Subject: 10-inch long-range FPV quadcopter, ready to fly

Hello,

We supply flying platforms to firms that build inspection and rescue systems. They add their own payload and action camera, so they need a dependable carrier with common interfaces. Please design a 10-inch FPV quadcopter for us. We expect to take 1,000 a year. It is a mid-priced product: cost matters, but not ahead of carrying ability.

It must carry 3 kg slung under the body, at a take-off mass of up to 6 kg. Full throttle should lift at least twice that weight, for gusts and recoveries. Without battery it should weigh no more than 1.25 kg. With the propellers turning it must fit within a 620 mm square, and it may stand 150 mm high, without battery or action camera.

Our customers already own the batteries: six cells, 22.2 V, 10 Ah, 140 mm long, 65 mm wide, 1.4 kg, with an XT60 plug and a strap. On one charge we need 20 minutes without payload and six minutes with 3 kg.

The pilot flies by live analogue video at 5.8 GHz. Picture and control should hold to 8 km in clear line of sight. The pilot's camera must be adjustable by hand from 20 degrees down to 35 degrees up. The aircraft must also know its position by satellite. On top we need the standard three-finger action-camera joint with its M5 screw.

It flies outdoors in dry weather and lands on bare ground, sometimes badly. A user must be able to replace a broken arm or motor in the field with hand tools and no soldering.

Kind regards,
Purchasing, flying platforms

# The design

**What 6 kg asks of each rotor**

In a hover each rotor lifts 6 × 9.81 / 4 = 14.7 N. Twice the weight needs 29.4 N. I design motor, arm and clamp for 36 N, which gives 4 × 36 / 58.9 = 2.4 times the weight. At that thrust the 3 kg payload pulls with about 72 N and the 1.4 kg pack presses with 34 N.

**Design decisions**

1. **Four single rotors, driven directly.** Coaxial pairs would survive a motor failure. But a motor with propeller weighs about 140 g, and four more would add 560 g, which breaks the 1.25 kg limit.

2. **The battery sets the motor spacing.** The pack lies on top, because under the body it would take the payload's place and need legs. The action-camera mount ends 47.5 mm ahead of centre, so the pack reaches 92.5 mm behind it. On a 420 mm motor diagonal the pack's corner would be √(116² + 56²) = 128.8 mm from the rotor axis, only 1.8 mm outside the 127 mm blade radius. A 410 mm diagonal would let the blades hit the pack. So the diagonal is 440 mm, and the rear motors stand 155.6 mm out and back. An aluminium angle under the two rear screws of the top plate stops the pack after 1 mm of sliding, where the gap is still √(123² + 62²) − 127 = 11 mm. The angle's front edges are rounded, to spare the pack's wrapping. Filling the 620 mm square would lengthen the free arm from 167 to 206 mm, and bend it 1.9 times as far.

3. **Separate arms.** A frame cut in one piece saves screws, but one broken arm scraps it. Here each root lies between a bottom and a middle plate, held by two M3 screws and a board-stack screw. The root is slotted, so the arm can slide out past the stack screw.

4. **Stiff arms of 7075-T6 aluminium, 16 × 7 mm.** Phenolic laminate (8 GPa) would bend 36 × 167³ / (3 × 8,000 × 455) = 15.4 mm and tilt the motor 8 degrees. Carbon laminate would be light and stiff, but our shop does not work it. Solid aluminium plates and arms would bring the aircraft to an estimated 1.30 kg, so I pocket the undersides of the arms and the two lower plates.
   - The arm stays solid from its outer clamp screw to 120 mm from centre, where the moment is high. Beyond that, slanted ribs, 2 mm walls and a 1.2 mm floor remain.
   - Bending is 36 / 71,700 / 3 × ((167³ − 100³) / 455 + 100³ / 210) = 2.1 mm.
   - At the first full-width pocket the stress is 36 × 91 / 42 = about 78 MPa, against a yield of 500 MPa.

5. **Plates of 6061-T6, 3 mm thick.** This alloy is soft enough for the press nuts in the middle plate. Eight 30 mm standoffs carry the top plate and make one bay for boards, radios and camera. The payload's sling loops round the rim outside each large window of the bottom plate. Square-cut edges would chafe the loops, so 32 mm of each rim is rounded to 1.25 mm. At three times the 72 N of full thrust each rim takes 108 N, and its stress is 108 × 37 / 4 / 5.4 = 185 MPa, against a yield of about 275 MPa.

6. **A 900 rpm/V outrunner with a 31 × 15 mm stator.** Its torque constant is 60 / (2π × 900) = 0.0106 N m/A.
   - The laden hover at 6 kg takes 0.24 N m at 10,200 rpm. The motor gives 0.32 N m lastingly at 30 A.
   - Full thrust takes the peak 0.58 N m at 55 A, which is also the rating of each controller channel.
   - Two 685 bearings stand 14.4 mm apart between centres. Thrust passes from the shaft's end bolt through O-ring and washer into the lower bearing, and from there to a shoulder in the base.

7. **Three-blade propellers, 254 mm across with 127 mm pitch.** Neighbouring discs clear each other by 311 − 254 = 57 mm. Two turn each way, so their torques cancel.

8. **A raked video antenna.** The 170 mm antenna standing upright would reach about 197 mm. At 35.5 degrees above level it ends about 131 mm up. It sits with the radio dipole and the satellite receiver behind the metal plates, on a printed tail block that also holds the XT60 plug.

9. **Camera between two upright plates.** A 19 mm camera turns on two M2 screws, and their friction holds it. Its barrel comes within a millimetre of the bottom plate at 24 degrees down, and meets a notch in the top plate at 40 degrees up. The side plates carry only about 8 g, so phenolic laminate is enough.

10. **Soft parts where it hits the ground.** TPU bumpers wrap the arm ends, and the action-camera fork is TPU too. Metal sleeves carry the screw force through both, so the soft plastic cannot creep and loosen them.

**Wires and boards**

- Two thick leads run from the XT60 to the four-channel speed controller, which carries a 1,000 µF capacitor.
- Three leads from each motor run under a guard on the arm to an MR30 plug, so a motor changes without soldering.
- The flight controller sits above the speed controller on silicone grommets. Its signal leads have keyed plugs.
- The camera's lead has slack for its tilt.

**How each family is made at 1,000 aircraft a year**

- Arms and plates: routed from sheet. All arm pockets open downward, so arms come in two hands. A rounding cutter runs along the bottom plate's sling rims from both faces.
- Motor base, bell cap, shaft, rotor ring and washer: turned; base and cap are then milled.
- Stator sheets: 43 × 4 = 172 an aircraft, which pays for a progressive die.
- Propellers, bumpers and camera fork: injection moulded, with draft on the propeller hub.
- Battery pads: pressed rubber. Lead guards: extruded and sawn.
- Battery stop: sawn from 20 × 10 × 2 mm aluminium angle, drilled, and rounded in front.
- Tail block and satellite holder: printed in nylon powder. The tail block opens in four directions, which would make a costly mould.
- Bought: bearings, magnets, camera, radios, antennas, plugs, standoffs and screws.

**Building it from the motors outward**

1. Build the motors: bearings and stator onto the base, then the balanced bell, washer, O-ring and end bolt.
2. Press the nuts into the middle plate. Lay the arms on the bottom plate, add the middle plate and screw from below.
3. Fit stack screws, standoffs, bumpers, motors and lead guards.
4. Seat the speed controller with its tails already soldered, join the motor plugs, then add the flight controller.
5. Fit receiver, video transmitter, camera bay and the finished tail.
6. Close with the top plate; add camera fork, battery stop, pads and antenna. Propellers go on last.

To change an arm, unplug the motor, peel off the guard, take out two clamp screws, slacken the stack screw and slide the arm out. The motor moves over with four screws.

**Check against the brief**

The larger motor plugs, the deeper bumper soles and the press nuts for the stack screws, all called for below, are not yet in the model that follows. They hold up its release.

| Target | Verdict |
|---|---|
| 3 kg payload, 6 kg take-off | Met on mass: 1.15 + 1.4 + 3 = 5.55 kg. There is no payload hook; the sling's hold on the bottom plate is to be tested, at three times the 72 N of full thrust because a slack sling jerks. It needs a loop round the rounded rim outside each of the plate's two large windows |
| Twice the weight at full throttle | To be tested: 2.4 by calculation. It draws some 200 A through a 60 A battery plug, so for seconds only. The brief does not say whether the customers' packs can give that current, so the buyer has to tell us |
| 1.25 kg without battery | Not shown yet: my estimate of about 1.15 kg is only 8% under the limit and leaves out the larger motor plugs and deeper bumper soles. The parts have to be added up with them, and the first aircraft weighed. My own goal of 1,028 g is missed because of the metal frame |
| 620 mm square | Met: 311 + 254 = 565 mm, antenna included |
| 150 mm high | Met: about 131 mm, and a few more with the deeper bumper soles |
| Customer's battery | To be tested: it fits, and against its stop it is 11 mm from the blades. The strap and pads must still hold it down and keep it from sliding sideways |
| 20 minutes without payload | To be tested: 10 Ah / 22.8 A = 26 minutes to empty, 21 with a fifth left |
| Six minutes with 3 kg | Missed on plug rating. The pack lasts 10 Ah / 60 A = 10 minutes, but the MR30 pins carry about 19 A against 15 A rated, and the XT60 has no margin. The motors need MR60 plugs, which are longer and must sit further out along the arms. Their exact place there, and the way of their leads past the clamp screws to the speed controller, have to be worked out. The XT60 must stay, because the customers' packs have it, so its heating at 60 A is to be tested over the whole six minutes |
| Video and control to 8 km | To be tested |
| Camera 20 down to 35 up | Met: 24 down, 40 up |
| Satellite position | Receiver fitted; reception to be tested |
| Action-camera joint | Met: three fingers, M5 nut built in |
| Dry weather, bad landings | Dry use met; landings to be tested. Motors and boards are unsealed, and it stands on screw heads that will wear, so the bumpers need deeper soles that reach below them |
| Field repair without soldering | To be tested: neither swap needs soldering, but the stack nut under the speed controller is hard to reach. A press nut in the middle plate, as at the clamp screws, must replace it |
| Mid-priced | Not costed: parts and labour at 1,000 a year have to be priced before release |

design.py (build123d, millimetres) builds the pieces and their assembly, and ends with product, the parts list, where each made piece names the folder of its shop programs. Part 1 of 2:

FILE: design.py
"""Ten-inch long-range FPV quadcopter. The nose points to -y, the aircraft's left is +x."""

import functools
import math

from build123d import *


MOTOR_DIAGONAL = 440
REACH = MOTOR_DIAGONAL / 2
HEADINGS = {"front left": -45, "rear left": 45, "rear right": 135, "front right": 225}
PLATE_T, ARM_T, BAY_H = 3, 7, 30
BOTTOM_Z = 3  # the aircraft stands on the heads of its arm and motor screws
ARM_Z = BOTTOM_Z + PLATE_T
MIDDLE_Z = ARM_Z + ARM_T
DECK_Z = MIDDLE_Z + PLATE_T
TOP_Z = ARM_Z + BAY_H
ROOF_Z = TOP_Z + PLATE_T
M2_CLEAR, M25_CLEAR, M3_CLEAR = 2.2, 2.7, 3.2
CORNER_R = 1.5
STACK_PITCH = 30.5  # standard 30.5 x 30.5 board pattern
STACK_R = STACK_PITCH / math.sqrt(2)
CLAMP_RADII = (31.5, 53)
CLINCH_HOLE = 4.2
STANDOFF_D, STANDOFF_TAP, STANDOFF_DRILL = 5, 7, 9
POSTS = [(14.8, -92), (12.7, -51.5), (17.3, 52), (12.5, 109.5)]

ARM_W, ARM_BEVEL, ROOT_W, ROOT_START, ROOT_END = 16, 0.5, 21, 4, 57
MITRE_GAP = 0.1
ROOT_SLOT = 3.4  # an arm slides out past the stack screw
MOTOR_PCD = 19  # standard 19 mm motor pattern, four M3
SHAFT_RELIEF_D = 8.5
# The motor pad about the motor's axis: along the arm, across it, corner radius. Its horn guards the bell.
PAD = [(-15, -ARM_W / 2, 8), (-4.5, -17, 9), (17, -12, 5), (16.5, 1, 5), (21.5, 15, 3), (6, 13, 8), (-6, 16, 7), (-15, ARM_W / 2, 8)]
# Pockets lighten the arm from below. It stays solid where it leaves the clamp, and slanted ribs keep its outer part from twisting
ARM_FLOOR, ARM_POCKET_R = 1.2, 2
TRUSS_START, TRUSS_BAYS, TRUSS_WALL, TRUSS_RIB = 129, 6, 2, 1.2
ROOT_POCKET = [(6.5, 3.3), (27.5, 3.3), (27.5, 8.5), (11.7, 8.5)]
CLAMP_POCKET = [(35.5, -8), (49, -8), (49, 8), (35.5, 8)]  # between the clamp screws, in the arm and in both plates
MOTOR_POCKETS = [[(-10, -4), (14, -4), (14, 4), (-10, 4)], [(-4, -13), (4, -13), (4, 11.5), (-4, 11.5)]]

CLAMP_SIDE = [(44, -44, 2), (44, -31, 2), (40.3, -24, 6), (40.3, 24, 6), (44, 31, 2), (44, 44, 2)]
BOTTOM_OUTLINE = [(8, -96), (11, -97.5), (18, -97.5, 4), (18.5, -66), (40.5, -44), *CLAMP_SIDE, (40.5, 44), (18.5, 66), (18.5, 69), (14.5, 76, 8), (14.5, 84, 8), (18.5, 92, 4), (18.5, 124),
                  (7, 124), (7, 109.5, 6.5)]
MIDDLE_OUTLINE = [(24, -40.3, 6), (31, -44, 2), *CLAMP_SIDE, (31, 44, 2), (24, 40.3, 6)]
SIDE_WINDOW = [(22, 0, 3), (36, -18, 1.3), (36, 18, 1.3)]
KEEL_WINDOW = [(19, 0, 3), (35.8, -21, 1.3), (35.8, 21, 1.3)]
SLING_RIM, SLING_L, SLING_R = (KEEL_WINDOW[1][0], CLAMP_SIDE[2][0]), 32, 1.25  # the payload's sling loops round the rim outside each keel window
STRUT_WINDOW = [(21.5, 35), (32, 45.5), (21.5, 56)]
CENTRE_HOLE_D = 10
# Pockets in the undersides of the bottom and middle plates, each by its half on +x; every screw keeps a land of the full thickness
PLATE_FLOOR, PLATE_POCKET_R = 1, 2.5
CENTRE_POCKET = [(9.5, -15), (17, -7.5), (17, 7.5), (9.5, 15)]
BAY_POCKET, BOTTOM_BAY_END, MIDDLE_BAY_END = [(10.5, 17), (18, 24.5)], 46.5, 38
NOSE_POCKET, TAIL_POCKET = [(7.5, -93), (7.5, -71)], [(12, 48.5), (12, 101), (7, 106.5)]
NOSE_HOLES = [(0, -61.5, 6), (5, -67.5, 2), (-5, -67.5, 2)]
TOP_OUTLINE = [(6, -88), (10, -97.5), (19, -97.5, 4), (19, -48, 8), (17.5, -40, 8), (17.5, -15), (19.5, -12), (19.5, 21), (17.5, 24), (17.5, 45, 3), (21.3, 49.5, 3), (21.3, 54.5, 3),
               (17.5, 59, 3), (16, 104, 8), (17, 114.5, 4), (9.5, 114.5), (7.5, 112)]
TOP_POCKETS = [[(0, -49), (9.5, -38), (9.5, -5), (0, 6)], [(0, 12), (7, 21), (7, 39), (0, 48.5)]]
POCKET_DEPTH, POCKET_BEVEL = 1.2, 0.8
TOP_SLOT = [(3, 55.5, 1.3), (5.5, 55.5, 1.3), (11, 66, 3), (10.5, 93, 3), (5.5, 99, 1.3), (3, 99, 1.3)]
TIE_HOLE, TIE_HOLE_SIZE = (7, 7.5), (6, 2.6)

# Camera bay
CAMERA_Y, CAMERA_Z = -83, ARM_Z + BAY_H / 2
CAMERA_W, CAMERA_DEPTH = 19, 14  # standard 19 mm micro camera
CAMERA_TILT, CAMERA_TILT_MIN, CAMERA_TILT_MAX = 15, -24, 40
LENS_D, LENS_REACH = 16.5, 17.4
CHEEK_T, CHEEK_FRONT, CHEEK_BULGE, CHEEK_REAR, CHEEK_WAIST = 2.5, -11.5, -17, 10.5, 4.5
CHEEK_X = (CAMERA_W + CHEEK_T) / 2
TAB_AT, TAB_L, TAB_H, TAB_PLAY = 3, 8, 2.8, 0.2
TAB_RELIEFS = {-1: 3, 1: 1.8}  # before and behind each tab

BUMPER_WALL, BUMPER_FLOOR, BUMPER_RIM, BUMPER_PLAY, BUMPER_START = 1.8, 3, 6.4, 0.1, -21
LIMITER_D = 4.5  # metal sleeves carry the screws' force through the soft fittings
GUARD_START, GUARD_L, GUARD_W, GUARD_H, GUARD_WALL, GUARD_BEVEL = 75, 98, 10.2, 4.4, 1, 2
MOUNT_OUTLINE = [(6.5, -87.5), (11, -95.7), (18.5, -95.7, 3), (18.5, -82), (13.5, -77.5), (13.5, -65), (17, -60), (17, -47.5, 3.5), (9.5, -47.5, 2), (7.5, -53)]
MOUNT_T, MOUNT_RECESS, MOUNT_RECESS_D = 2.6, 0.6, 6.2
FORK_Y, FORK_Z, FORK_R, FORK_FOOT, FORK_W, FORK_BLEND = -71.2, 9.5, 6, 21, 19, 0.8
FINGER_T, FINGER_GAP, FORK_HOLE = 3, 3.3, 5.2  # standard three-finger action-camera joint, M5
FINGER_R, FINGER_PLAY = 7.5, 0.5  # the camera's fingers end round, and the slots' floors are scooped out for them
FORK_NUT_FLATS, FORK_NUT_H, FORK_NUT_GRIP = 8, 2.5, 0.1  # the right cheek holds the nut of the camera's thumb screw
PAD_OUTLINE = [(6, -46), (9, -46.5), (17, -39), (17, -14.5), (19, -11.5), (19, 20.5), (17, 23.5), (17, 46), (13.8, 49), (13.8, 55), (17, 58), (15.8, 85), (11.8, 85), (11.8, 65), (8.5, 57.5),
               (8.5, 50), (11.5, 44), (11.5, 17), (8.7, 13), (8.7, 3), (11.5, -1), (11.5, -38)]
# The pack lies on the pads, between the mount and its stop: 140 long and 65 wide at most
STOP_Y, STOP_L, STOP_W, STOP_H, STOP_T, STOP_ROUND = 93.5, 20, 32, 10, 2, 0.8
PAD_T, STUD_W, STUD_H, STUD_PITCH, STUD_TAPER = 1.5, 1.3, 0.6, 1.7, 25

TAIL_W, TAIL_WALL, TAIL_PLAY = 31, 2, 0.3
TAIL_Y = POSTS[3][1]
PLUG_FACE, PLUG_RAKE, POD_T, POD_DEPTH = (130.5, 40.2), 45, 12.4, 15
TAIL_PROFILE = [(TAIL_Y, ARM_Z), (148, ARM_Z), (152, 11.2), (148, 16.4), (138.5, 16.4), (138.5, 21.4), (129.5, 30.4), (134.9, 35.8), (126.1, 44.6), (117.5, TOP_Z), (113, TOP_Z), (113, 29.5), (TAIL_Y, 29.5)]
TAIL_ROOM = [(105, 0), (155, 0), (155, 17), (136.5, 17), (136.5, 20.6), (126.7, 30.4), (132.2, 35.9), (126.2, 41.9), (118.3, 34), (105, 34)]
COLLAR_D, COLLAR_Z = 8.2, (21.5, 29.5)
RIB_H, RIB_L, RIB_W, RIB_PITCH, CORNER_RIB_W, CORNER_RIB_X = 0.9, 11.4, 4.4, 5.7, 5.6, 12.3
XT60_W, XT60_T, XT60_L, XT60_FLANGE, XT60_SCREWS, XT60_PINS = 15.8, 8.2, 13, 26.4, 20.6, 7.2  # XT60E-M panel plug
XT60_SEAT = 1.9
ANTENNA_SEAT, ANTENNA_RAKE, SMA_THREAD, SMA_HOLE, SMA_WALL, SMA_BOSS_D = (133.8, 27.3), 35.5, 6.35, 6.6, 3, 9.6  # SMA, 1/4-36
SMA_FLATS, SMA_HEX_H, SMA_KEY = 8, 2, (13, 10.6)
ANTENNA_L, ANTENNA_HEAD_D, ANTENNA_HEAD_L, ANTENNA_STEM_D = 170, 15, 13.5, 3.4
DIPOLE_AT, DIPOLE_L, DIPOLE_BARREL_D = (138, 11.5), 63, 4.6
COAX_D, KEYHOLE_W, KEYHOLE_H = 1.1, 1.5, 3.8
COAX_SLOT_L = 7.5  # in the right wall: the dipole's coax goes in beside its barrel
HINGE_AT, HOLDER_TILT, HOLDER_W, HOLDER_FRONT, HOLDER_FLOOR = (148, 11.2), 8, 29, -4, 7.5
GPS_W, GPS_T, PATCH_T = 25, 8, 3
INSERT_D, INSERT_L = 3.5, 4

# 3115 motor
BASE_D, BASE_T, SCALLOP_R, SCALLOP_AT = 25, 4, 6, 14.5
STATOR_D, STATOR_Z, STATOR_SEAT_D, STATOR_STEP_D = 31, 7, 13.5, 15
LAMINATION_T, LAMINATIONS = 0.35, 43
STATOR_H = LAMINATION_T * LAMINATIONS
STATOR_FLAT = 6.35  # from the axis: the flat on the tube and in each sheet's bore lines up the slots, and turns them to the leads' way out
TEETH, TOOTH_W, YOKE_D, SHOE_AT, SLOT_MOUTH = 12, 2.4, 17.4, 14.3, 1.8
COAT_T, COAT_BORE = 0.2, 15.6
GLUE_GAP = 0.04
BEARING_BORE, BEARING_D, BEARING_W, BEARING_LAND_D = 5, 11, 5, 6.9  # 685ZZ
BEARING_SEAT_PRESS, BEARING_SHAFT_PLAY = 0.014, 0.006  # N7 and g5: the shaft slides in by hand, and the O-ring under the end bolt preloads both bearings
BEARING_Z, SHOULDER_D, TUBE_H = (2.6, 17), 9.6, 22
POLES, AIR_GAP, MAGNET_ARC = 14, 0.25, 21
BELL_D, RING_WALL, RING_Z, RIM_Z, RIM_TOP = 36.5, 1.5, 6.5, 23.8, 25.9
RING_BORE = BELL_D - 2 * RING_WALL
SPIGOT_Z, CAP_ROOM_D, CAP_UNDER_Z, CROWN_Z, BOSS_D, PROP_Z = 22.1, 31.8, 24.6, 28, 14, 29
COMB_Z, SEAT_ARC = 20.9, MAGNET_ARC + 0.4  # the cap's spigot ends in teeth, which space the magnets
SPOKE_PAIRS, SPOKE_W, SPOKE_GAP, WINDOW_RADII, WINDOW_CORNER = 5, 1.3, 4.6, (7.8, 16), 1.3
WINDOW_Z = CAP_UNDER_Z - 0.2  # the windows run out in the spigot's wall
SHAFT_END, SHAFT_TOP, SHAFT_COLLAR_D, SHAFT_PRESS, SHAFT_PLAY = 1.3, 47, 6.6, 0.025, 0.04
SHAFT_THREAD_Z, SHAFT_RELIEF, SHAFT_HOLLOW, SHAFT_TAP, SHAFT_DRILL = 37.5, (3.9, 1.6), (2.5, 4), 7, 9
WASHER_D, WASHER_BORE, WASHER_T = 6.8, 5.1, 0.5
LEAD_IN = 0.3

BLADES, HUB_D, HUB_H, HUB_DRAFT, PROP_BORE = 3, 19, 9.5, 1, 5
HUB_POCKETS, HUB_POCKET_D, HUB_POCKET_R, HUB_POCKET_DEPTH = 6, 3.6, 5.9, 7
EDGE_LAND, CAMBER = 0.5, 0.03
# radius, leading edge, trailing edge, height of the chord's middle, its rise, thickness
BLADE = [(5, 6, -6, 4.8, 6, 4), (12, 7.6, -8, 4.8, 7.2, 4), (20, 9.6, -10.4, 4.9, 7.6, 3.8), (28, 10.9, -11.6, 5.1, 7.8, 3.5), (37, 11.4, -11.7, 5.4, 7.7, 3.2), (50, 11, -10.8, 6, 7, 2.8),
         (65, 9.7, -9.4, 6.7, 5.6, 2.4), (80, 8.3, -8, 7.4, 4.1, 2), (95, 6.9, -6.6, 8, 2.9, 1.7), (108, 5.7, -5.4, 8.5, 2.1, 1.4), (117, 4.9, -4.6, 8.9, 1.7, 1.25),
         (122, 4.2, -4.2, 9.1, 1.4, 1.15), (125, 3, -3.9, 9.1, 1.1, 1.05), (127, 0.2, -3.7, 9, 0.6, 0.9)]
ROOT_BLEND = [(9.2, 1.5), (9.8, 0.55), (10.5, 0.12), (11.4, -0.15)]  # radius, and how much the blade swells there
BLEND_END = (13, 6.5, -5, 5.2, 5.2, 2.5)  # a section buried in the blade
BLADE_ANGLES = {"front left": 53.5, "rear left": 56, "rear right": 7.5, "front right": 3}
ANTICLOCKWISE = ("front left", "rear right")

# Electronics
BOARD_T, BOARD_HOLE, NUT_H, GROMMET_D, GROMMET_SHORT, GROMMET_LONG = 1.6, 4, 2.4, 5.6, 1.5, 3.2
GROMMET_SQUEEZE = 0.4
ESC_Z = DECK_Z + NUT_H + GROMMET_SHORT
FC_Z = ESC_Z + BOARD_T + 2 * GROMMET_LONG
ESC_OUTLINE = [(13, -22.5, 1), (13, -19.5, 1), (19.5, -19.5, 1), (19.5, -12.7, 1), (27.5, -12.7, 1), (27.5, 12.7, 1), (19.5, 12.7, 1), (19.5, 27.5, 2)]
PHASE_PAD_X, PHASE_PAD_Y = 25.1, (2.5, 6.4, 10.3)
BATTERY_PAD, BATTERY_HOLE = (10, 24.2), 3.4
CAPACITOR_D, CAPACITOR_L, CAPACITOR_Y, CAPACITOR_PITCH, CAPACITOR_PAD_Y, CAPACITOR_HOLE = 12.5, 20, 30, 5, 25.3, 1
FC_W = 38
SOCKET_H, SOCKET_L = 2.9, 4.3  # JST SH, 1 mm pitch
ESC_SOCKET = (0, -19.8)
FC_SOCKETS = {"harness": (0, -16.3, 8), "camera": (9.3, -16.3, 3), "receiver": (-9.9, -10.5, 4), "video": (5, 16.3, 6), "satellite": (-5, 16.3, 4)}
RECEIVER_Y, RECEIVER_SIZE = -34.5, (19, 11, 4)
VTX_Y, VTX_SPACER, VTX_SOCKET_X = 80.8, 3, 4
PLUG_AT, PLUG_HEADING, PLUG_DIP = (28, 39, 21.4), 41, 11
PLUG_W, PLUG_T, PLUG_HALF, SHEATH_L = 11.4, 5.4, 6.8, 5.6  # MR30
PHASE_D, PHASE_PITCH, BATTERY_D, SIGNAL_D = 2.3, 2.4, 4.3, 0.9
SLEEVE_START, SLEEVE_L, SLEEVE_WALL = 183, 19, 0.4

LOW = (Align.CENTER, Align.CENTER, Align.MIN)
HIGH = (Align.CENTER, Align.CENTER, Align.MAX)


def polar(radius, angle):
    return radius * math.cos(math.radians(angle)), radius * math.sin(math.radians(angle))


def flipped(corners, x=-1, y=1):
    return [(x * c[0], y * c[1], *c[2:]) for c in corners]


def both_sides(half):
    """A whole outline from its half on +x."""
    return half + flipped([c for c in reversed(half) if c[0]])


def outline(corners, radius=0):
    """A polygon with round corners; a corner's third number is its own radius."""
    corners = [c for k, c in enumerate(corners) if c[:2] != corners[k - 1][:2]]
    if sum(a[0] * b[1] - a[1] * b[0] for a, b in zip(corners, corners[1:] + corners[:1])) < 0:
        corners = corners[::-1]
    with BuildSketch() as shape:
        Polygon(*[c[:2] for c in corners], align=None)
        for x, y, *own in corners:
            if size := own[0] if own else radius:
                fillet(shape.vertices().sort_by_distance((x, y, 0))[0], size)
    return shape.sketch


def half_section(corners, radius=0):
    """The (radius, height) section of a round piece, standing in XZ."""
    return Plane.XZ * outline(corners, radius)


def side_plane(at, rake):
    """A plane through (y, z) whose normal points rearward and up by rake."""
    return Plane((0, *at), x_dir=(1, 0, 0), z_dir=(0, *polar(1, rake)))


POST_HOLES = both_sides(POSTS)
CLAMP_HOLES = [polar(r, a) for a in HEADINGS.values() for r in CLAMP_RADII]
STACK_HOLES = [polar(STACK_R, a) for a in HEADINGS.values()]
VTX_HOLES = [(x, VTX_Y + y) for x, y in STACK_HOLES]
MOTOR_HOLES = [polar(MOTOR_PCD / 2, 45 + 90 * k) for k in range(4)]
TAB_SLOTS = [(side * CHEEK_X, CAMERA_Y + TAB_AT) for side in (1, -1)]
TAB_SLOT_W = CHEEK_T + TAB_PLAY
TAB_SLOT_SIZE = (TAB_L + TAB_PLAY + TAB_SLOT_W - math.sqrt(TAB_SLOT_W ** 2 - CHEEK_T ** 2), TAB_SLOT_W)  # the tab's corners meet the round ends


# ---------------------------------------------------------------- frame

def arm_pockets():
    half = ARM_W / 2 - TRUSS_WALL
    pitch = 2 * half + TRUSS_RIB * math.sqrt(2)
    bay = [(-2 * half, -half), (2 * half, -half), (0, half)]
    truss = [[(TRUSS_START + k * pitch + u, v) for u, v in flipped(bay, 1, (-1) ** k)] for k in range(TRUSS_BAYS)]
    motor = [[(REACH + u, v) for u, v in corners] for corners in MOTOR_POCKETS]
    return [outline(corners, ARM_POCKET_R) for corners in (ROOT_POCKET, flipped(ROOT_POCKET, 1, -1), CLAMP_POCKET, *truss, *motor)]


def make_arm():
    """Every horn points away from the middle along y. The mitred roots butt each other."""
    root = [(ROOT_END + 9, ARM_W / 2, 10), (ROOT_END, ROOT_W / 2, 10), (ROOT_W / 2 + MITRE_GAP, ROOT_W / 2, 1), (ROOT_START + MITRE_GAP, ROOT_START, 0.6)]
    with BuildPart() as arm:
        with BuildSketch():
            add(outline([(REACH + u, v, r) for u, v, r in PAD] + root + flipped(root[::-1], 1, -1)))
            SlotCenterPoint((0, 0), (STACK_R, 0), ROOT_SLOT, mode=Mode.SUBTRACT)
        extrude(amount=ARM_T / 2, both=True)
        chamfer(arm.faces().filter_by(Axis.Z).edges(), ARM_BEVEL)
        for pocket in arm_pockets():
            extrude(Pos(Z=-ARM_T / 2) * pocket, ARM_T - ARM_FLOOR, mode=Mode.SUBTRACT)
        with Locations(*[(r, 0) for r in CLAMP_RADII], *[(REACH + u, v) for u, v in MOTOR_HOLES]):
            Hole(M3_CLEAR / 2)
        with Locations((REACH, 0)):
            Hole(SHAFT_RELIEF_D / 2)
    return arm.part


def make_mirrored_arm():
    return mirror(make_arm(), Plane.XZ)


def clamp_plate_pockets(bay_end, *more):
    """The pockets that the bottom and middle plates share, and more of the plate's own."""
    bay = BAY_POCKET + [(BAY_POCKET[-1][0], bay_end)]
    along_keel = [outline(both_sides(half), PLATE_POCKET_R) for half in (CENTRE_POCKET, bay, flipped(bay, 1, -1), *more)]
    return along_keel + [Rot(Z=heading) * outline(CLAMP_POCKET, PLATE_POCKET_R) for heading in HEADINGS.values()]


def bottom_pockets():
    return clamp_plate_pockets(BOTTOM_BAY_END, NOSE_POCKET, TAIL_POCKET)


def middle_pockets():
    return clamp_plate_pockets(MIDDLE_BAY_END)


def make_bottom_plate():
    windows = [flipped(KEEL_WINDOW, x) for x in (1, -1)] + [flipped(STRUT_WINDOW, x, y) for x in (1, -1) for y in (1, -1)]
    with BuildPart() as plate:
        extrude(outline(both_sides(BOTTOM_OUTLINE), CORNER_R), PLATE_T)
        for window in windows:
            extrude(outline(window, CORNER_R), PLATE_T, mode=Mode.SUBTRACT)
        rim_w = SLING_RIM[1] - SLING_RIM[0]
        with BuildSketch(Plane.XZ):  # all round the sling's rims, to leave them with round edges
            with Locations(*[(side * sum(SLING_RIM) / 2, PLATE_T / 2) for side in (1, -1)]):
                Rectangle(rim_w + 2, PLATE_T + 2)
                RectangleRounded(rim_w, PLATE_T, SLING_R, mode=Mode.SUBTRACT)
        extrude(amount=SLING_L / 2, both=True, mode=Mode.SUBTRACT)
        for pocket in bottom_pockets():
            extrude(pocket, PLATE_T - PLATE_FLOOR, mode=Mode.SUBTRACT)
        with BuildSketch():
            with Locations(*TAB_SLOTS):
                SlotOverall(*TAB_SLOT_SIZE, rotation=90)
        extrude(amount=PLATE_T, mode=Mode.SUBTRACT)
        with Locations(*POST_HOLES, *CLAMP_HOLES, *STACK_HOLES):
            Hole(M3_CLEAR / 2)
        with Locations(*VTX_HOLES):
            Hole(M2_CLEAR / 2)
        for x, y, d in NOSE_HOLES:
            with Locations((x, y)):
                Hole(d / 2)
    return plate.part


def make_middle_plate():
    with BuildPart() as plate:
        extrude(outline(both_sides(MIDDLE_OUTLINE)), PLATE_T)
        for x in (1, -1):
            extrude(outline(flipped(SIDE_WINDOW, x)), PLATE_T, mode=Mode.SUBTRACT)
        for pocket in middle_pockets():
            extrude(pocket, PLATE_T - PLATE_FLOOR, mode=Mode.SUBTRACT)
        with Locations(*CLAMP_HOLES):
            Hole(CLINCH_HOLE / 2)
        with Locations(*STACK_HOLES):
            Hole(M3_CLEAR / 2)
        Hole(CENTRE_HOLE_D / 2)
    return plate.part


def pocket_outline(half):
    return outline(both_sides(half), 2.5)


def make_top_plate():
    with BuildPart() as plate:
        extrude(outline(both_sides(TOP_OUTLINE), CORNER_R), PLATE_T)
        for half in TOP_POCKETS:
            with BuildSketch(Plane.XY.offset(PLATE_T)):
                add(pocket_outline(half))
                offset(amount=-POCKET_BEVEL)
            extrude(amount=-POCKET_DEPTH, mode=Mode.SUBTRACT)
        chamfer([edge for wire in plate.faces().sort_by(Axis.Z)[-1].inner_wires() for edge in wire.edges()], POCKET_BEVEL)
        for x in (1, -1):
            extrude(outline(flipped(TOP_SLOT, x)), PLATE_T, mode=Mode.SUBTRACT)
        with BuildSketch():
            with Locations(*TAB_SLOTS):
                SlotOverall(*TAB_SLOT_SIZE, rotation=90)
            with Locations(*both_sides([TIE_HOLE])):
                SlotOverall(*TIE_HOLE_SIZE, rotation=90)
        extrude(amount=PLATE_T, mode=Mode.SUBTRACT)
        with Locations(*POST_HOLES):
            Hole(M3_CLEAR / 2)
    return plate.part


def make_camera_plate():
    """Lies flat about the camera's pivot; x points rearward."""
    edge = BAY_H / 2
    rear = [(CHEEK_FRONT, edge, 0), (CHEEK_REAR, edge, 0), (CHEEK_REAR, edge - 3.5, 1), (CHEEK_WAIST, edge - 7, 4)]
    with BuildPart() as plate:
        with BuildSketch():
            add(outline(rear + flipped(rear[::-1], 1, -1)))
            with BuildLine():
                ThreePointArc((CHEEK_FRONT, edge), (CHEEK_BULGE, 0), (CHEEK_FRONT, -edge))
                Line((CHEEK_FRONT, -edge), (CHEEK_FRONT, edge))
            make_face()
            with Locations((TAB_AT, 0)):
                Rectangle(TAB_L, BAY_H + 2 * TAB_H)
            for side, d in TAB_RELIEFS.items():
                with Locations((TAB_AT + side * (TAB_L + d) / 2, 0)), GridLocations(0, BAY_H, 1, 2):
                    Circle(d / 2, mode=Mode.SUBTRACT)
        extrude(amount=CHEEK_T / 2, both=True)
        Hole(M2_CLEAR / 2)
    return plate.part


def make_standoff():
    with BuildPart() as post:
        Cylinder(STANDOFF_D / 2, BAY_H, align=LOW)
        chamfer(post.edges().filter_by(GeomType.CIRCLE), 0.2)
        with Locations(Pos(Z=BAY_H), Rot(X=180)):
            Hole(1.25, STANDOFF_DRILL)
            Hole(1.5, STANDOFF_TAP)
    return post.part


# ---------------------------------------------------------------- fittings

def bumper_outline(grown):
    """The motor pad, grown all round and cut off square across the arm."""
    with BuildSketch() as shape:
        add(outline(PAD + [(2 * BUMPER_START, ARM_W / 2, 0), (2 * BUMPER_START, -ARM_W / 2, 0)]))
        offset(amount=grown)
        split(bisect_by=Plane.YZ.offset(BUMPER_START))
    return shape.sketch


def make_bumper():
    """A soft shoe round the motor pad; z = 0 is its sole."""
    with BuildPart() as shoe:
        extrude(bumper_outline(BUMPER_PLAY + BUMPER_WALL), BUMPER_FLOOR + BUMPER_RIM)
        extrude(Pos(Z=BUMPER_FLOOR) * bumper_outline(BUMPER_PLAY), BUMPER_RIM, mode=Mode.SUBTRACT)
        with Locations(*MOTOR_HOLES):
            Hole(LIMITER_D / 2)
        Hole(SHAFT_RELIEF_D / 2)
    return shoe.part


def make_mirrored_bumper():
    return mirror(make_bumper(), Plane.XZ)


def guard_section():
    """Corners across and up: a channel with bevelled shoulders that is open to the arm."""
    outer, inner, bevel = GUARD_W / 2, GUARD_W / 2 - GUARD_WALL, GUARD_BEVEL - 0.6 * GUARD_WALL
    roof = GUARD_H - GUARD_WALL
    outside = [(outer, 0), (outer, GUARD_H - GUARD_BEVEL), (outer - GUARD_BEVEL, GUARD_H)]
    inside = [(inner, 0), (inner, roof - bevel), (inner - bevel, roof)]
    return both_sides(outside) + both_sides(inside)[::-1]


def make_lead_guard():
    with BuildPart() as guard:
        extrude(Plane.YZ * outline(guard_section()), GUARD_L)
    return guard.part


FORK_NUT_PLANE = Plane((FORK_NUT_H - FORK_W / 2, FORK_Y, FORK_Z), x_dir=(0, 1, 0), z_dir=(-1, 0, 0))


def fork_nut_pocket():
    """The floor of the pocket, a little tighter than the nut."""
    with BuildSketch(FORK_NUT_PLANE) as floor:
        RegularPolygon((FORK_NUT_FLATS - FORK_NUT_GRIP) / 2, 6, major_radius=False)
    return floor.sketch


def make_action_mount():
    with BuildPart() as mount:
        extrude(outline(both_sides(MOUNT_OUTLINE), 1), MOUNT_T)
        fillet(mount.faces().sort_by(Axis.Z)[-1].edges(), 0.4)
        with BuildSketch(Plane.YZ):
            with Locations((FORK_Y, FORK_Z)):
                Circle(FORK_R)
            with Locations((FORK_Y, MOUNT_T)):
                Rectangle(FORK_FOOT, 1)
            with BuildLine():
                for side in (1, -1):
                    Line((FORK_Y + side * FORK_FOOT / 2, MOUNT_T + 0.5), (FORK_Y, MOUNT_T + 0.5))
                flank = math.degrees(math.acos(FORK_R / math.hypot(FORK_FOOT / 2, FORK_Z - MOUNT_T - 0.5)) - math.atan2(FORK_Z - MOUNT_T - 0.5, FORK_FOOT / 2))
                dy, dz = polar(FORK_R, flank)
                Polyline((FORK_Y + FORK_FOOT / 2, MOUNT_T + 0.5), (FORK_Y + dy, FORK_Z + dz), (FORK_Y - dy, FORK_Z + dz), (FORK_Y - FORK_FOOT / 2, MOUNT_T + 0.5))
            make_face()
        extrude(amount=FORK_W / 2, both=True)
        foot = [(FORK_W / 2 + FORK_BLEND, MOUNT_T), (FORK_W / 2, MOUNT_T + FORK_BLEND)]
        extrude(Plane.XZ.offset(-FORK_Y) * outline(both_sides(foot)), FORK_FOOT / 2 - 0.5, both=True)
        with Locations((0, FORK_Y, MOUNT_T + 0.5)), GridLocations(FINGER_T + FINGER_GAP, 0, 2, 1):
            Box(FINGER_GAP, FORK_FOOT, FORK_Z + FORK_R, align=LOW, mode=Mode.SUBTRACT)
        with Locations((0, FORK_Y, FORK_Z)):
            with GridLocations(FINGER_T + FINGER_GAP, 0, 2, 1):
                Cylinder(FINGER_R + FINGER_PLAY, FINGER_GAP, rotation=(0, 90, 0), mode=Mode.SUBTRACT)
            Cylinder(FORK_HOLE / 2, FORK_W, rotation=(0, 90, 0), mode=Mode.SUBTRACT)
        extrude(fork_nut_pocket(), FORK_NUT_H, mode=Mode.SUBTRACT)
        with Locations(*[(x, y, MOUNT_T) for x, y in both_sides(POSTS[:2])]):
            CounterBoreHole(LIMITER_D / 2, MOUNT_RECESS_D / 2, MOUNT_RECESS, MOUNT_T)
    return mount.part


@functools.cache
def make_battery_pad():
    """A rubber strip with a field of small studs that grip the battery."""
    sole = outline(PAD_OUTLINE, 0.6)
    field = offset(sole, -0.62 * STUD_W).face()
    box = field.bounding_box()
    rows = range(int(box.size.Y / STUD_PITCH) + 1)
    grid = [(box.min.X + 0.1 + STUD_PITCH * (k + row % 2 / 2), box.min.Y + STUD_PITCH * row, 0) for row in rows for k in range(int(box.size.X / STUD_PITCH) + 1)]
    with BuildPart() as stud:
        with BuildSketch():
            Rectangle(STUD_W / 1.2, STUD_W / 1.2, rotation=45)
        extrude(amount=STUD_H, taper=STUD_TAPER)
    with BuildPart() as pad:
        extrude(sole, PAD_T)
        with Locations(*[(x, y, PAD_T) for x, y, z in grid if field.is_inside((x, y, z))]):
            add(stud.part)
    return pad.part


def make_mirrored_battery_pad():
    return mirror(make_battery_pad(), Plane.YZ)


def make_battery_stop():
    """An angle under the two rear screws of the top plate; its upright leg keeps the pack from sliding back."""
    rear, inner = STOP_Y + STOP_L, STOP_Y + STOP_T
    with BuildPart() as stop:
        extrude(Plane.YZ * outline([(STOP_Y, 0), (rear, 0), (rear, STOP_T), (inner, STOP_T), (inner, STOP_H), (STOP_Y, STOP_H)]), STOP_W / 2, both=True)
        fillet(stop.faces().sort_by(Axis.Y)[0].edges(), STOP_ROUND)
        with Locations(*both_sides(POSTS[3:])):
            Hole(M3_CLEAR / 2)
    return stop.part


PLUG_PLANE = side_plane(PLUG_FACE, PLUG_RAKE)
POD_BACK = Plane(PLUG_PLANE.from_local_coords((0, -POD_T / 2, 0)), x_dir=(1, 0, 0), z_dir=-PLUG_PLANE.y_dir)
ANTENNA_PLANE = side_plane(ANTENNA_SEAT, ANTENNA_RAKE)


def make_tail_block():
    """Carries the battery plug, both antennas and the satellite holder; it slides onto the rear standoffs, between the plates."""
    posts = both_sides(POSTS[3:])
    with BuildPart() as tail:
        extrude(Plane.YZ * outline(TAIL_PROFILE), TAIL_W / 2, both=True)
        extrude(Plane.YZ * outline(TAIL_ROOM), TAIL_W / 2 - TAIL_WALL, both=True, mode=Mode.SUBTRACT)
        with BuildSketch(Plane.XY.offset(ARM_Z)):
            with Locations(*posts):
                Circle(COLLAR_D / 2)
            split(bisect_by=Plane.XZ.offset(-TAIL_Y), keep=Keep.BOTTOM)
        extrude(amount=COLLAR_Z[0] - ARM_Z)
        with Locations(*[(x, y, COLLAR_Z[0]) for x, y in posts]):
            Cylinder(COLLAR_D / 2, COLLAR_Z[1] - COLLAR_Z[0], align=LOW)
        with Locations(*posts):
            Cylinder((STANDOFF_D + TAIL_PLAY) / 2, TOP_Z, align=LOW, mode=Mode.SUBTRACT)
        with BuildSketch(POD_BACK):  # a bevelled rib at each corner, and three between them that run out toward the top plate
            with Locations((0, -RIB_L / 2 - 0.3)), GridLocations(2 * CORNER_RIB_X, 0, 2, 1):
                Rectangle(CORNER_RIB_W, RIB_L)
        extrude(amount=RIB_H, taper=35)
        wedge = outline([(0, -0.2), (0, RIB_H), (-RIB_L / 3, RIB_H), (-RIB_L, -0.2)])
        for k in (-1, 0, 1):
            extrude(POD_BACK * Pos(k * RIB_PITCH) * Plane.YZ.location * wedge, RIB_W / 2, both=True)
        with Locations(PLUG_PLANE):
            Box(XT60_W + 0.4, XT60_T + 0.4, 2 * XT60_SEAT + 1, mode=Mode.SUBTRACT)
            with GridLocations(XT60_SCREWS, 0, 2, 1):
                CounterBoreHole(M25_CLEAR / 2, 2.5, 0.6, XT60_SEAT + 0.5)
            with Locations((0, 0, -XT60_SEAT)):
                Box(XT60_FLANGE + 0.4, XT60_T + 0.4, POD_DEPTH, align=HIGH, mode=Mode.SUBTRACT)
        with Locations(ANTENNA_PLANE):
            Cylinder(SMA_BOSS_D / 2, SMA_WALL, align=HIGH)
            with Locations((0, 0, -1)):
                Box(*SMA_KEY, SMA_WALL + SMA_HEX_H - 1, align=HIGH)
            Cylinder(SMA_HOLE / 2, 4 * SMA_WALL, mode=Mode.SUBTRACT)
            Cylinder(SMA_BOSS_D / 2, 3, align=LOW, mode=Mode.SUBTRACT)
        with BuildSketch(ANTENNA_PLANE.offset(-SMA_WALL)):  # keeps the jack from turning
            RegularPolygon((SMA_FLATS + TAIL_PLAY) / 2, 6, major_radius=False)
        extrude(amount=-SMA_HEX_H - 1, mode=Mode.SUBTRACT)
        with Locations((0, DIPOLE_AT[0], 17)):  # way for the satellite receiver's lead
            Box(7, 4, 7.4, mode=Mode.SUBTRACT)
        for at, d in ((DIPOLE_AT, DIPOLE_BARREL_D + TAIL_PLAY), (HINGE_AT, M25_CLEAR)):
            with Locations((0, *at)):
                Cylinder(d / 2, TAIL_W, rotation=(0, 90, 0), mode=Mode.SUBTRACT)
        with BuildSketch(Plane.YZ), Locations(DIPOLE_AT):
            SlotOverall(KEYHOLE_H, KEYHOLE_W, rotation=90, align=(Align.MIN, Align.CENTER))
        extrude(amount=TAIL_W / 2, both=True, mode=Mode.SUBTRACT)
        with BuildSketch(Plane.YZ), Locations(DIPOLE_AT):
            SlotOverall(COAX_SLOT_L, KEYHOLE_W, align=(Align.MAX, Align.CENTER))
        extrude(amount=-TAIL_W / 2, mode=Mode.SUBTRACT)
    return tail.part


def make_satellite_holder():
    """An open-fronted tray about its hinge; the receiver slides in under three lips."""
    rear, top = HOLDER_FRONT + GPS_W + 3.5, HOLDER_FLOOR + GPS_T
    ears = TAIL_W / 2 - TAIL_WALL
    profile = [(HOLDER_FRONT, -2), (-2, -4), (4, -4), (6, -2), (16.5, -2), (rear - 0.5, 6), (rear, top + 2), (6.3, top + 1.5), (3, top + 5.5), (HOLDER_FRONT + 1, top + 5.5), (HOLDER_FRONT, top + 3)]
    with BuildPart() as holder:
        extrude(Plane.YZ * outline(profile), HOLDER_W / 2, both=True)
        with Locations((0, HOLDER_FRONT, HOLDER_FLOOR)):
            Box(GPS_W + 0.5, 2 * (GPS_W + 1.8), 2 * GPS_T, align=LOW, mode=Mode.SUBTRACT)
        with Locations((0, 0, HOLDER_FLOOR - 1.6)):
            Box(2 * (ears - INSERT_L - 1.6), 4 * rear, 2 * GPS_T, align=HIGH, mode=Mode.SUBTRACT)
            with Locations((0, 5 + rear / 2)):
                Box(GPS_W + 0.5, rear, 2 * GPS_T, align=HIGH, mode=Mode.SUBTRACT)
        with BuildSketch(Plane.XY.offset(top + 0.2)):
            with Locations((0, 13)), GridLocations(GPS_W + 1.2, 0, 2, 1):
                Rectangle(2.8, 6)
            with Locations((0, rear - 1.5)):
                Rectangle(10, 2.8)
        extrude(amount=2.8)
        chamfer(holder.edges().filter_by_position(Axis.Z, top + 2.9, top + 3.1).filter_by(lambda edge: edge.center().Y > 8), 0.9)
        for side in (1, -1):
            with Locations((side * (ears + 1), -1, 0)):
                Box(2, 12, 13, mode=Mode.SUBTRACT)
            with Locations(Plane((side * ears, 0, 0), z_dir=(side, 0, 0))):
                Hole(INSERT_D / 2, INSERT_L + 2)
    return holder.part


# ---------------------------------------------------------------- motor

def base_outside():
    """(radius, height) from the sole to the top of the bearing tube."""
    r, tube, step = BASE_D / 2, STATOR_SEAT_D / 2 - GLUE_GAP / 2, STATOR_STEP_D / 2
    return [(r - LEAD_IN, 0), (r, LEAD_IN), (r, BASE_T - 0.5), (r - 0.5, BASE_T), (step + 1, BASE_T), (step, BASE_T + 1), (step, STATOR_Z), (tube, STATOR_Z), (tube, TUBE_H - LEAD_IN), (tube - LEAD_IN, TUBE_H)]


def base_bore():
    """(radius, height) from the top down: two bearing seats with a shoulder between them."""
    seat, shoulder, lower = (BEARING_D - BEARING_SEAT_PRESS) / 2, SHOULDER_D / 2, BEARING_Z[0] + BEARING_W
    return [(seat + LEAD_IN, TUBE_H), (seat, TUBE_H - LEAD_IN), (seat, BEARING_Z[1]), (shoulder, BEARING_Z[1]), (shoulder, lower), (seat, lower), (seat, LEAD_IN), (seat + LEAD_IN, 0)]


def make_motor_base():
    with BuildPart() as base:
        revolve(half_section(base_outside() + base_bore()))
        with PolarLocations(SCALLOP_AT, 4):  # cooling air and the leads pass between the feet
            Cylinder(SCALLOP_R, STATOR_Z, align=LOW, mode=Mode.SUBTRACT)
        with Locations(*MOTOR_HOLES):
            Hole(1.5)
        with Locations((GLUE_GAP / 2 - STATOR_FLAT, 0, STATOR_Z)):
            Box(BASE_D, BASE_D, TUBE_H, align=(Align.MAX, Align.CENTER, Align.MIN), mode=Mode.SUBTRACT)
    return base.part


def slot_corners(coat=0.0):
    """One winding slot, lying on +x between two teeth, with its mouth run out past the rim; coat lines it."""
    def beside_tooth(along, across):
        a = math.radians(180 / TEETH)
        return along * math.cos(a) + across * math.sin(a), along * math.sin(a) - across * math.cos(a)
    root, neck, flank, mouth = YOKE_D / 2 + coat, SHOE_AT - coat, TOOTH_W / 2 + coat, SLOT_MOUTH / 2 - coat
    shoe = (neck * math.sin(math.pi / TEETH) - mouth) / math.cos(math.pi / TEETH)
    half = [(*beside_tooth(root, flank), 0.3 - coat), (*beside_tooth(neck, flank), 0.2 - coat), (*beside_tooth(neck, shoe), 0.2 + coat), (STATOR_D / 2 + 0.6, mouth, 0.3)]
    return half + flipped(half[::-1], 1, -1)


def toothed_disc(coat=0.0):
    with BuildSketch() as disc:
        Circle(STATOR_D / 2)
        with PolarLocations(0, TEETH, 180 / TEETH):
            add(outline(slot_corners(coat)), mode=Mode.SUBTRACT)
    return disc.sketch


def make_lamination():
    with BuildPart() as sheet:
        with BuildSketch() as bore:
            Circle(STATOR_SEAT_D / 2)
            split(bisect_by=Plane.YZ.offset(-STATOR_FLAT))
        extrude(toothed_disc() - bore.sketch, LAMINATION_T)
    return sheet.part


def make_stator_coat():
    """Epoxy on the slots' walls and both ends of the stack; the rim is wiped and the bore masked. z = 0 is the stack's underside."""
    with BuildPart() as coat:
        extrude(Pos(Z=-COAT_T) * toothed_disc(COAT_T), STATOR_H + 2 * COAT_T)
        extrude(toothed_disc(), STATOR_H, mode=Mode.SUBTRACT)
        Hole(COAT_BORE / 2)
    return coat.part


def make_winding():
    """Twelve coils of enamelled wire, joined in three phases by the jumpers under them. 28 wires of 0.65 fill 9.3 of a coated slot's 17 mm2."""
    first, turns, coat = YOKE_D / 2 + COAT_T + 0.1, 4, COAT_T + 0.02
    pitch = (SHOE_AT - COAT_T - 0.1 - first) / turns
    with BuildPart() as coil:
        for k in range(turns):
            at = first + k * pitch
            with BuildPart() as turn:
                with BuildSketch(Plane.YZ.offset(at)):
                    RectangleRounded(2 * at * math.tan(math.pi / TEETH) - 0.2, STATOR_H + 3.6, 1.9)
                extrude(amount=pitch)
                chamfer(turn.edges().filter_by(Axis.X, reverse=True), 0.35)
        Box(STATOR_D, TOOTH_W + 2 * coat, STATOR_H + 2 * coat, mode=Mode.SUBTRACT)
    with BuildPart() as winding:
        with Locations((0, 0, STATOR_Z + STATOR_H / 2)), PolarLocations(0, TEETH):
            add(coil.part)
        revolve(half_section([(first + 0.2, BASE_T + 1.1), (first + 1.7, BASE_T + 1.1), (first + 1.7, BASE_T + 2.3), (first + 0.2, BASE_T + 2.3)]))
    return winding.part


def bearing_ring(bore, outside):
    with BuildPart() as ring:
        Cylinder(outside / 2, BEARING_W, align=LOW)
        Hole(bore / 2)
        chamfer(ring.edges().filter_by(GeomType.CIRCLE), 0.1)
    return ring.part


def make_bearing_outer_ring():
    return bearing_ring(BEARING_LAND_D + 0.1, BEARING_D)


def make_bearing_inner_ring():
    return bearing_ring(BEARING_BORE, BEARING_LAND_D)


def shaft_lower(stock=0.0):
    """(radius, height) from the tapped end to the collar; stock is left for grinding."""
    r = (BEARING_BORE - BEARING_SHAFT_PLAY) / 2 + stock
    return [(r - LEAD_IN - stock, SHAFT_END), (r, SHAFT_END + LEAD_IN + stock), (r, TUBE_H), (SHAFT_COLLAR_D / 2, TUBE_H)]


def shaft_upper(stock=0.0):
    """(radius, height) from the collar up: the cap's press seat, the propeller's seat, a relief and M5."""
    press, slide, relief = (PROP_BORE + SHAFT_PRESS) / 2 + stock, (PROP_BORE - SHAFT_PLAY) / 2 + stock, SHAFT_RELIEF[0] / 2
    under = SHAFT_THREAD_Z - SHAFT_RELIEF[1]
    return [(SHAFT_COLLAR_D / 2, CAP_UNDER_Z), (press, CAP_UNDER_Z), (press, PROP_Z - 0.5), (slide, PROP_Z - 0.2), (slide, under), (relief, under), (relief, SHAFT_THREAD_Z), (2.5, SHAFT_THREAD_Z),
            (2.5, SHAFT_TOP - 0.5), (2, SHAFT_TOP)]


def make_shaft():
    with BuildPart() as shaft:
        revolve(half_section([(0, SHAFT_END), *shaft_lower(), *shaft_upper(), (0, SHAFT_TOP)]))
        with Locations((0, 0, SHAFT_TOP)):
            Hole(SHAFT_HOLLOW[0] / 2, SHAFT_HOLLOW[1])
        with Locations(Pos(Z=SHAFT_END) * Rot(X=180)):
            Hole(1.25, SHAFT_DRILL)
            Hole(1.5, SHAFT_TAP)
    return shaft.part


def cap_outside():
    """(radius, height) from the spigot that enters the ring, over the rim and crown, to the propeller's seat."""
    spigot, r = (RING_BORE - GLUE_GAP) / 2, BELL_D / 2
    return [(spigot - LEAD_IN, COMB_Z), (spigot, COMB_Z + LEAD_IN), (spigot, RIM_Z), (r, RIM_Z), (r, RIM_TOP - 1), (r - 1, RIM_TOP), (BOSS_D / 2 + 0.5, CROWN_Z), (BOSS_D / 2 - 0.5, PROP_Z)]


def cap_windows():
    """The ten windows between five pairs of spokes."""
    with BuildSketch() as windows:
        Circle(WINDOW_RADII[1])
        Circle(WINDOW_RADII[0], mode=Mode.SUBTRACT)
        with PolarLocations(BELL_D / 4, SPOKE_PAIRS), GridLocations(0, SPOKE_GAP + SPOKE_W, 1, 2):
            Rectangle(BELL_D / 2, SPOKE_W, mode=Mode.SUBTRACT)
        fillet(windows.vertices(), WINDOW_CORNER)
    return windows.sketch


def make_bell_cap():
    bore = PROP_BORE / 2
    inside = [(bore, PROP_Z), (bore, CAP_UNDER_Z + LEAD_IN), (bore + LEAD_IN, CAP_UNDER_Z), (CAP_ROOM_D / 2, CAP_UNDER_Z), (CAP_ROOM_D / 2, COMB_Z)]
    with BuildPart() as cap:
        revolve(half_section(cap_outside() + inside))
        extrude(Pos(Z=WINDOW_Z) * cap_windows(), PROP_Z - WINDOW_Z, mode=Mode.SUBTRACT)
        seat = outline([polar(r, side * SEAT_ARC / 2) for r, side in ((BOSS_D, -1), (BELL_D, -1), (BELL_D, 1), (BOSS_D, 1))])
        with BuildSketch(), PolarLocations(0, POLES):
            add(seat)
        extrude(amount=SPIGOT_Z, mode=Mode.SUBTRACT)
    return cap.part


def make_rotor_ring():
    with BuildPart() as ring:
        with Locations((0, 0, RING_Z)):
            Cylinder(BELL_D / 2, RIM_Z - RING_Z, align=LOW)
        Hole(RING_BORE / 2, RIM_Z)
        chamfer(ring.edges().filter_by(GeomType.CIRCLE), 0.15)
    return ring.part


def make_magnet():
    inner, outer = STATOR_D / 2 + AIR_GAP, (RING_BORE - GLUE_GAP) / 2
    with BuildPart() as magnet:
        revolve(half_section([(inner, STATOR_Z), (outer, STATOR_Z), (outer, SPIGOT_Z), (inner, SPIGOT_Z)]), revolution_arc=MAGNET_ARC)
    return magnet.part


def spacer(bore, outside, height):
    with BuildPart() as ring:
        Cylinder(outside / 2, height, align=LOW)
        Hole(bore / 2)
    return ring.part


def make_shaft_washer():
    return spacer(WASHER_BORE, WASHER_D, WASHER_T)


def make_bumper_sleeve():
    return spacer(M3_CLEAR, LIMITER_D, BUMPER_FLOOR)


def make_mount_sleeve():
    return spacer(M3_CLEAR, LIMITER_D, MOUNT_T - MOUNT_RECESS)


def make_o_ring():
    with BuildPart() as ring:
        Torus(3, 0.5)
    return ring.part

# ---------------------------------------------------------------- propeller

def blade_line(station, side):
    """Points from the leading to the trailing edge: side 1 is the blade's back, -1 its face, 0 the mean line."""
    r, lead, trail, middle, rise, thick = station
    points = []
    for s in (0, 0.04, 0.12, 0.25, 0.42, 0.6, 0.8, 1):
        half = EDGE_LAND / 2 + (thick - EDGE_LAND) / 2 * 2.6 * math.sqrt(s) * (1 - s)
        mean = middle + rise * (0.5 - s) + 4 * CAMBER * (lead - trail) * s * (1 - s)
        points.append(Vector(r, lead + (trail - lead) * s, mean + side * half))
    return points


def even_spline(points):
    return Edge.make_spline(points, parameters=list(range(len(points))))


def blade_curve(station, side):
    return even_spline(blade_line(station, side))


def aerofoil(back, face):
    return Wire([back, Edge.make_line(back @ 1, face @ 1), face, Edge.make_line(face @ 0, back @ 0)])


def blade_section(station):
    return Face(aerofoil(blade_curve(station, 1), blade_curve(station, -1)))


def blend_section(radius, swell):
    """The blade's section where it crosses a radius near the hub, thickened by swell on back and face, and less toward its edges."""
    inner, outer = BLADE[:2]
    curves = []
    for side in (1, -1):
        points = []
        for point, far, share in zip(blade_line(inner, side)[1:], blade_line(outer, side)[1:], (0.2, 1, 1, 1, 1, 0.1)):
            way = (far - point) / (outer[0] - inner[0])
            for step in range(4):  # along the blade's surface to the radius
                point = point + way * (radius - math.hypot(point.X, point.Y))
            points.append(Vector(point.X, point.Y, min(max(point.Z + side * min(swell, share * swell), 0.5), HUB_H - 0.45)))
        curves.append(even_spline(points))
    return aerofoil(*curves)


@functools.cache
def make_propeller():
    """Turns anticlockwise seen from above. The hub is drafted both ways from its waist and cored from below."""
    r, draft = HUB_D / 2, HUB_H / 2 * math.tan(math.radians(HUB_DRAFT))
    with BuildPart() as blade:
        loft([blade_section(station) for station in BLADE])
    ends = [blade_section(station).outer_wire() for station in (BLADE[0], BLEND_END)]
    blend = Solid.make_loft([ends[0], *[blend_section(*ring) for ring in ROOT_BLEND], ends[1]], ruled=True)
    with BuildPart() as propeller:
        revolve(half_section([(0, 0), (r - draft, 0, 0.4), (r, HUB_H / 2), (r - draft, HUB_H, 0.4), (0, HUB_H)]))
        with PolarLocations(0, BLADES):
            add(blade.part)
            add(blend)
        with PolarLocations(HUB_POCKET_R, HUB_POCKETS, 30):
            Cone(HUB_POCKET_D / 2, HUB_POCKET_D / 2 - 0.15, HUB_POCKET_DEPTH, align=LOW, mode=Mode.SUBTRACT)
        Hole(PROP_BORE / 2)
    return propeller.part


def make_mirrored_propeller():
    return mirror(make_propeller(), Plane.XZ)


def make_propeller_nut():
    """M5 flanged locknut."""
    with BuildPart() as nut:
        revolve(half_section([(0, 0), (5.3, 0), (5.3, 0.7), (4, 1.4), (3.8, 6.4, 0.8), (0, 6.4)]))
        with BuildSketch():
            RegularPolygon(4, 6, major_radius=False)
        extrude(amount=4.4)
        Hole(2.5)
    return nut.part


# ---------------------------------------------------------------- boards and bought electrics

def make_speed_controller():
    with BuildPart() as board:
        extrude(outline(both_sides(ESC_OUTLINE)), BOARD_T)
        for places, d in ((STACK_HOLES, BOARD_HOLE), (both_sides([BATTERY_PAD]), BATTERY_HOLE), (both_sides([(CAPACITOR_PITCH / 2, CAPACITOR_PAD_Y)]), CAPACITOR_HOLE)):
            with Locations(*places):
                Hole(d / 2)
    return board.part


def make_flight_controller():
    with BuildPart() as board:
        with BuildSketch():
            RectangleRounded(FC_W, FC_W, 3)
        extrude(amount=BOARD_T)
        with Locations(*STACK_HOLES):
            Hole(BOARD_HOLE / 2)
    return board.part


def make_solder_joint():
    """The bead of solder that a motor tail ends in."""
    with BuildPart() as bead:
        with BuildSketch():
            RectangleRounded(3.4, 3.1, 1.3)
        extrude(amount=PHASE_D + 0.1)
        fillet(bead.faces().sort_by(Axis.Z)[-1].edges(), 1.25)
    return bead.part


def make_grommet():
    """z = 0 is the end of the short flange."""
    r, neck, top = GROMMET_D / 2, BOARD_HOLE / 2, GROMMET_SHORT + BOARD_T
    with BuildPart() as grommet:
        revolve(half_section([(1.5, 0), (r, 0, 0.4), (r, GROMMET_SHORT), (neck, GROMMET_SHORT), (neck, top), (r, top), (r, top + GROMMET_LONG, 0.4), (1.5, top + GROMMET_LONG)]))
    return grommet.part


def signal_socket(poles):
    """A JST SH socket with its keyed plug in it; the wires leave toward -y."""
    with BuildPart() as socket:
        Box(poles + 2, SOCKET_L, SOCKET_H, align=LOW)
        with Locations((0, -SOCKET_L / 2, SOCKET_H / 2)):
            Box(poles + 1.4, 2, SOCKET_H - 0.8)
    return socket.part


def make_harness_socket():
    return signal_socket(8)


def make_camera_socket():
    return signal_socket(3)


def make_serial_socket():
    return signal_socket(4)


def make_video_socket():
    return signal_socket(6)


def make_capacitor():
    """Lies along y from its bung; the leads are bent down into the board."""
    ahead = CAPACITOR_PAD_Y - CAPACITOR_Y
    with BuildPart() as can:
        Cylinder(CAPACITOR_D / 2, CAPACITOR_L, rotation=(-90, 0, 0), align=LOW)
        fillet(can.edges().filter_by(GeomType.CIRCLE), 0.8)
        for x in (CAPACITOR_PITCH / 2, -CAPACITOR_PITCH / 2):
            with BuildLine() as lead:
                FilletPolyline((x, 0, 0), (x, ahead, 0), (x, ahead, -3.2), radius=0.7)
            with BuildSketch(Plane((x, 0, 0), z_dir=(0, -1, 0))):
                Circle(0.4)
            sweep(path=lead.line)
    return can.part


def make_battery_plug():
    """z = 0 is the mouth; the flange's ears are tapped M2.5."""
    with BuildPart() as plug:
        shroud = [(-XT60_W / 2, -XT60_T / 2), (XT60_W / 2 - 2.5, -XT60_T / 2), (XT60_W / 2, -1.6), (XT60_W / 2, 1.6), (XT60_W / 2 - 2.5, XT60_T / 2), (-XT60_W / 2, XT60_T / 2)]
        extrude(outline(shroud), -XT60_L)
        with Locations((0, 0, -XT60_SEAT)):
            Box(XT60_FLANGE, XT60_T, 4, align=HIGH)
            with GridLocations(XT60_SCREWS, 0, 2, 1):
                Hole(1.25, 4)
        extrude(offset(outline(shroud), -0.8, mode=Mode.PRIVATE), -8, mode=Mode.SUBTRACT)
        with GridLocations(XT60_PINS, 0, 2, 1):
            Hole(1.75, XT60_L)
    return plug.part


def make_battery_pin():
    with BuildPart() as pin:
        with Locations((0, 0, -0.8)):
            Cylinder(1.75, XT60_L + 2.2, align=HIGH)
        fillet(pin.edges().sort_by(Axis.Z)[-1], 0.8)
        Box(0.4, 4, 10, mode=Mode.SUBTRACT)
    return pin.part


def plug_body(length, wide=PLUG_W, thick=PLUG_T):
    with BuildPart() as shell:
        with BuildSketch(Plane.YZ):
            RectangleRounded(wide, thick, 0.35 * thick)
        extrude(amount=length)
    return shell.part


def sheath_latches(grown):
    """The two tongues that show in the notches of a sheath."""
    with BuildPart() as latches:
        with Locations((0, 0, PLUG_T / 2 - 0.6), (0, 0, 0.6 - PLUG_T / 2)):
            Box(1.2 + grown, 2.2 + grown, 1.1 + grown, align=(Align.MIN, Align.CENTER, Align.CENTER))
    return latches.part


def make_phase_plug():
    """The motor's half of an MR30 pair; its nose points to -x."""
    with BuildPart() as plug:
        add(plug_body(PLUG_HALF, PLUG_W - 0.5, PLUG_T - 0.5))
        add(Pos(PLUG_HALF - 1.2) * plug_body(1.2))
        add(plug_body(-4.5, PLUG_W - 2, PLUG_T - 2))
        add(Pos(PLUG_HALF) * sheath_latches(-0.1))
    return plug.part


def make_phase_socket():
    with BuildPart() as socket:
        add(plug_body(-PLUG_HALF, PLUG_W - 0.5, PLUG_T - 0.5))
        add(Pos(-PLUG_HALF) * plug_body(1.2))
        add(plug_body(-4.6, PLUG_W - 1.9, PLUG_T - 1.9), mode=Mode.SUBTRACT)
        add(Pos(-PLUG_HALF) * Rot(Z=180) * sheath_latches(-0.1))
    return socket.part


def make_plug_sheath():
    with BuildPart() as sheath:
        add(plug_body(SHEATH_L, PLUG_W - 0.4, PLUG_T - 0.2))
        add(plug_body(SHEATH_L, PLUG_W - 2.8, PLUG_T - 2.2), mode=Mode.SUBTRACT)
        add(sheath_latches(0), mode=Mode.SUBTRACT)
        with Locations((SHEATH_L - 2.2, 0, PLUG_T / 2), (SHEATH_L - 2.2, 0, -PLUG_T / 2)), GridLocations(1.2, 0, 2, 1):  # grip
            Box(0.5, PLUG_W - 5, 0.7, mode=Mode.SUBTRACT)
    return sheath.part


def make_lead_sleeve():
    wide, high = 2 * PHASE_PITCH + PHASE_D + 0.3, PHASE_D + 0.2
    with BuildPart() as sleeve:
        with BuildSketch(Plane.YZ):
            with Locations((0, high / 2 + SLEEVE_WALL)):
                SlotOverall(wide + 2 * SLEEVE_WALL, high + 2 * SLEEVE_WALL)
                SlotOverall(wide, high, mode=Mode.SUBTRACT)
        extrude(amount=SLEEVE_L)
    return sleeve.part


def make_camera():
    """About its pivot, looking along -y."""
    r, front = LENS_D / 2, CAMERA_DEPTH / 2
    with BuildPart() as camera:
        Box(CAMERA_W, CAMERA_DEPTH, CAMERA_W)
        chamfer(camera.edges().filter_by(Axis.Y), 1.5)
        barrel = [(0, -front), (r - 1, -front), (r - 1, -front - 2), (r, -front - 3), (r, -LENS_REACH, 0.6), (r - 1.5, -LENS_REACH), (r - 2, 0.5 - LENS_REACH), (r - 2, 1.2 - LENS_REACH), (0, 1.2 - LENS_REACH)]
        revolve(outline(barrel), Axis.Y)
        with Locations((0, front, 5.5)):
            Box(5, 3, 2.6)
        for side in (1, -1):
            with Locations(Plane((side * CAMERA_W / 2, 0, 0), z_dir=(side, 0, 0))):
                Hole(1, 4.5)
    return camera.part


def make_lens():
    r, seat = LENS_D / 2 - 2, 1.2 - LENS_REACH
    with BuildPart() as lens:
        with BuildSketch():
            with BuildLine():
                rings = [(2.2, seat - 0.5), (2.6, seat - 0.3), (3.5, seat - 0.3), (3.9, seat - 0.7), (r - 1, seat - 0.4), (r, seat - 0.6)]
                Polyline(*rings, (r, seat), (0, seat), (0, seat - 1.1))
                TangentArc((0, seat - 1.1), rings[0], tangent=(1, 0))
            make_face()
        revolve(axis=Axis.Y)
    return lens.part
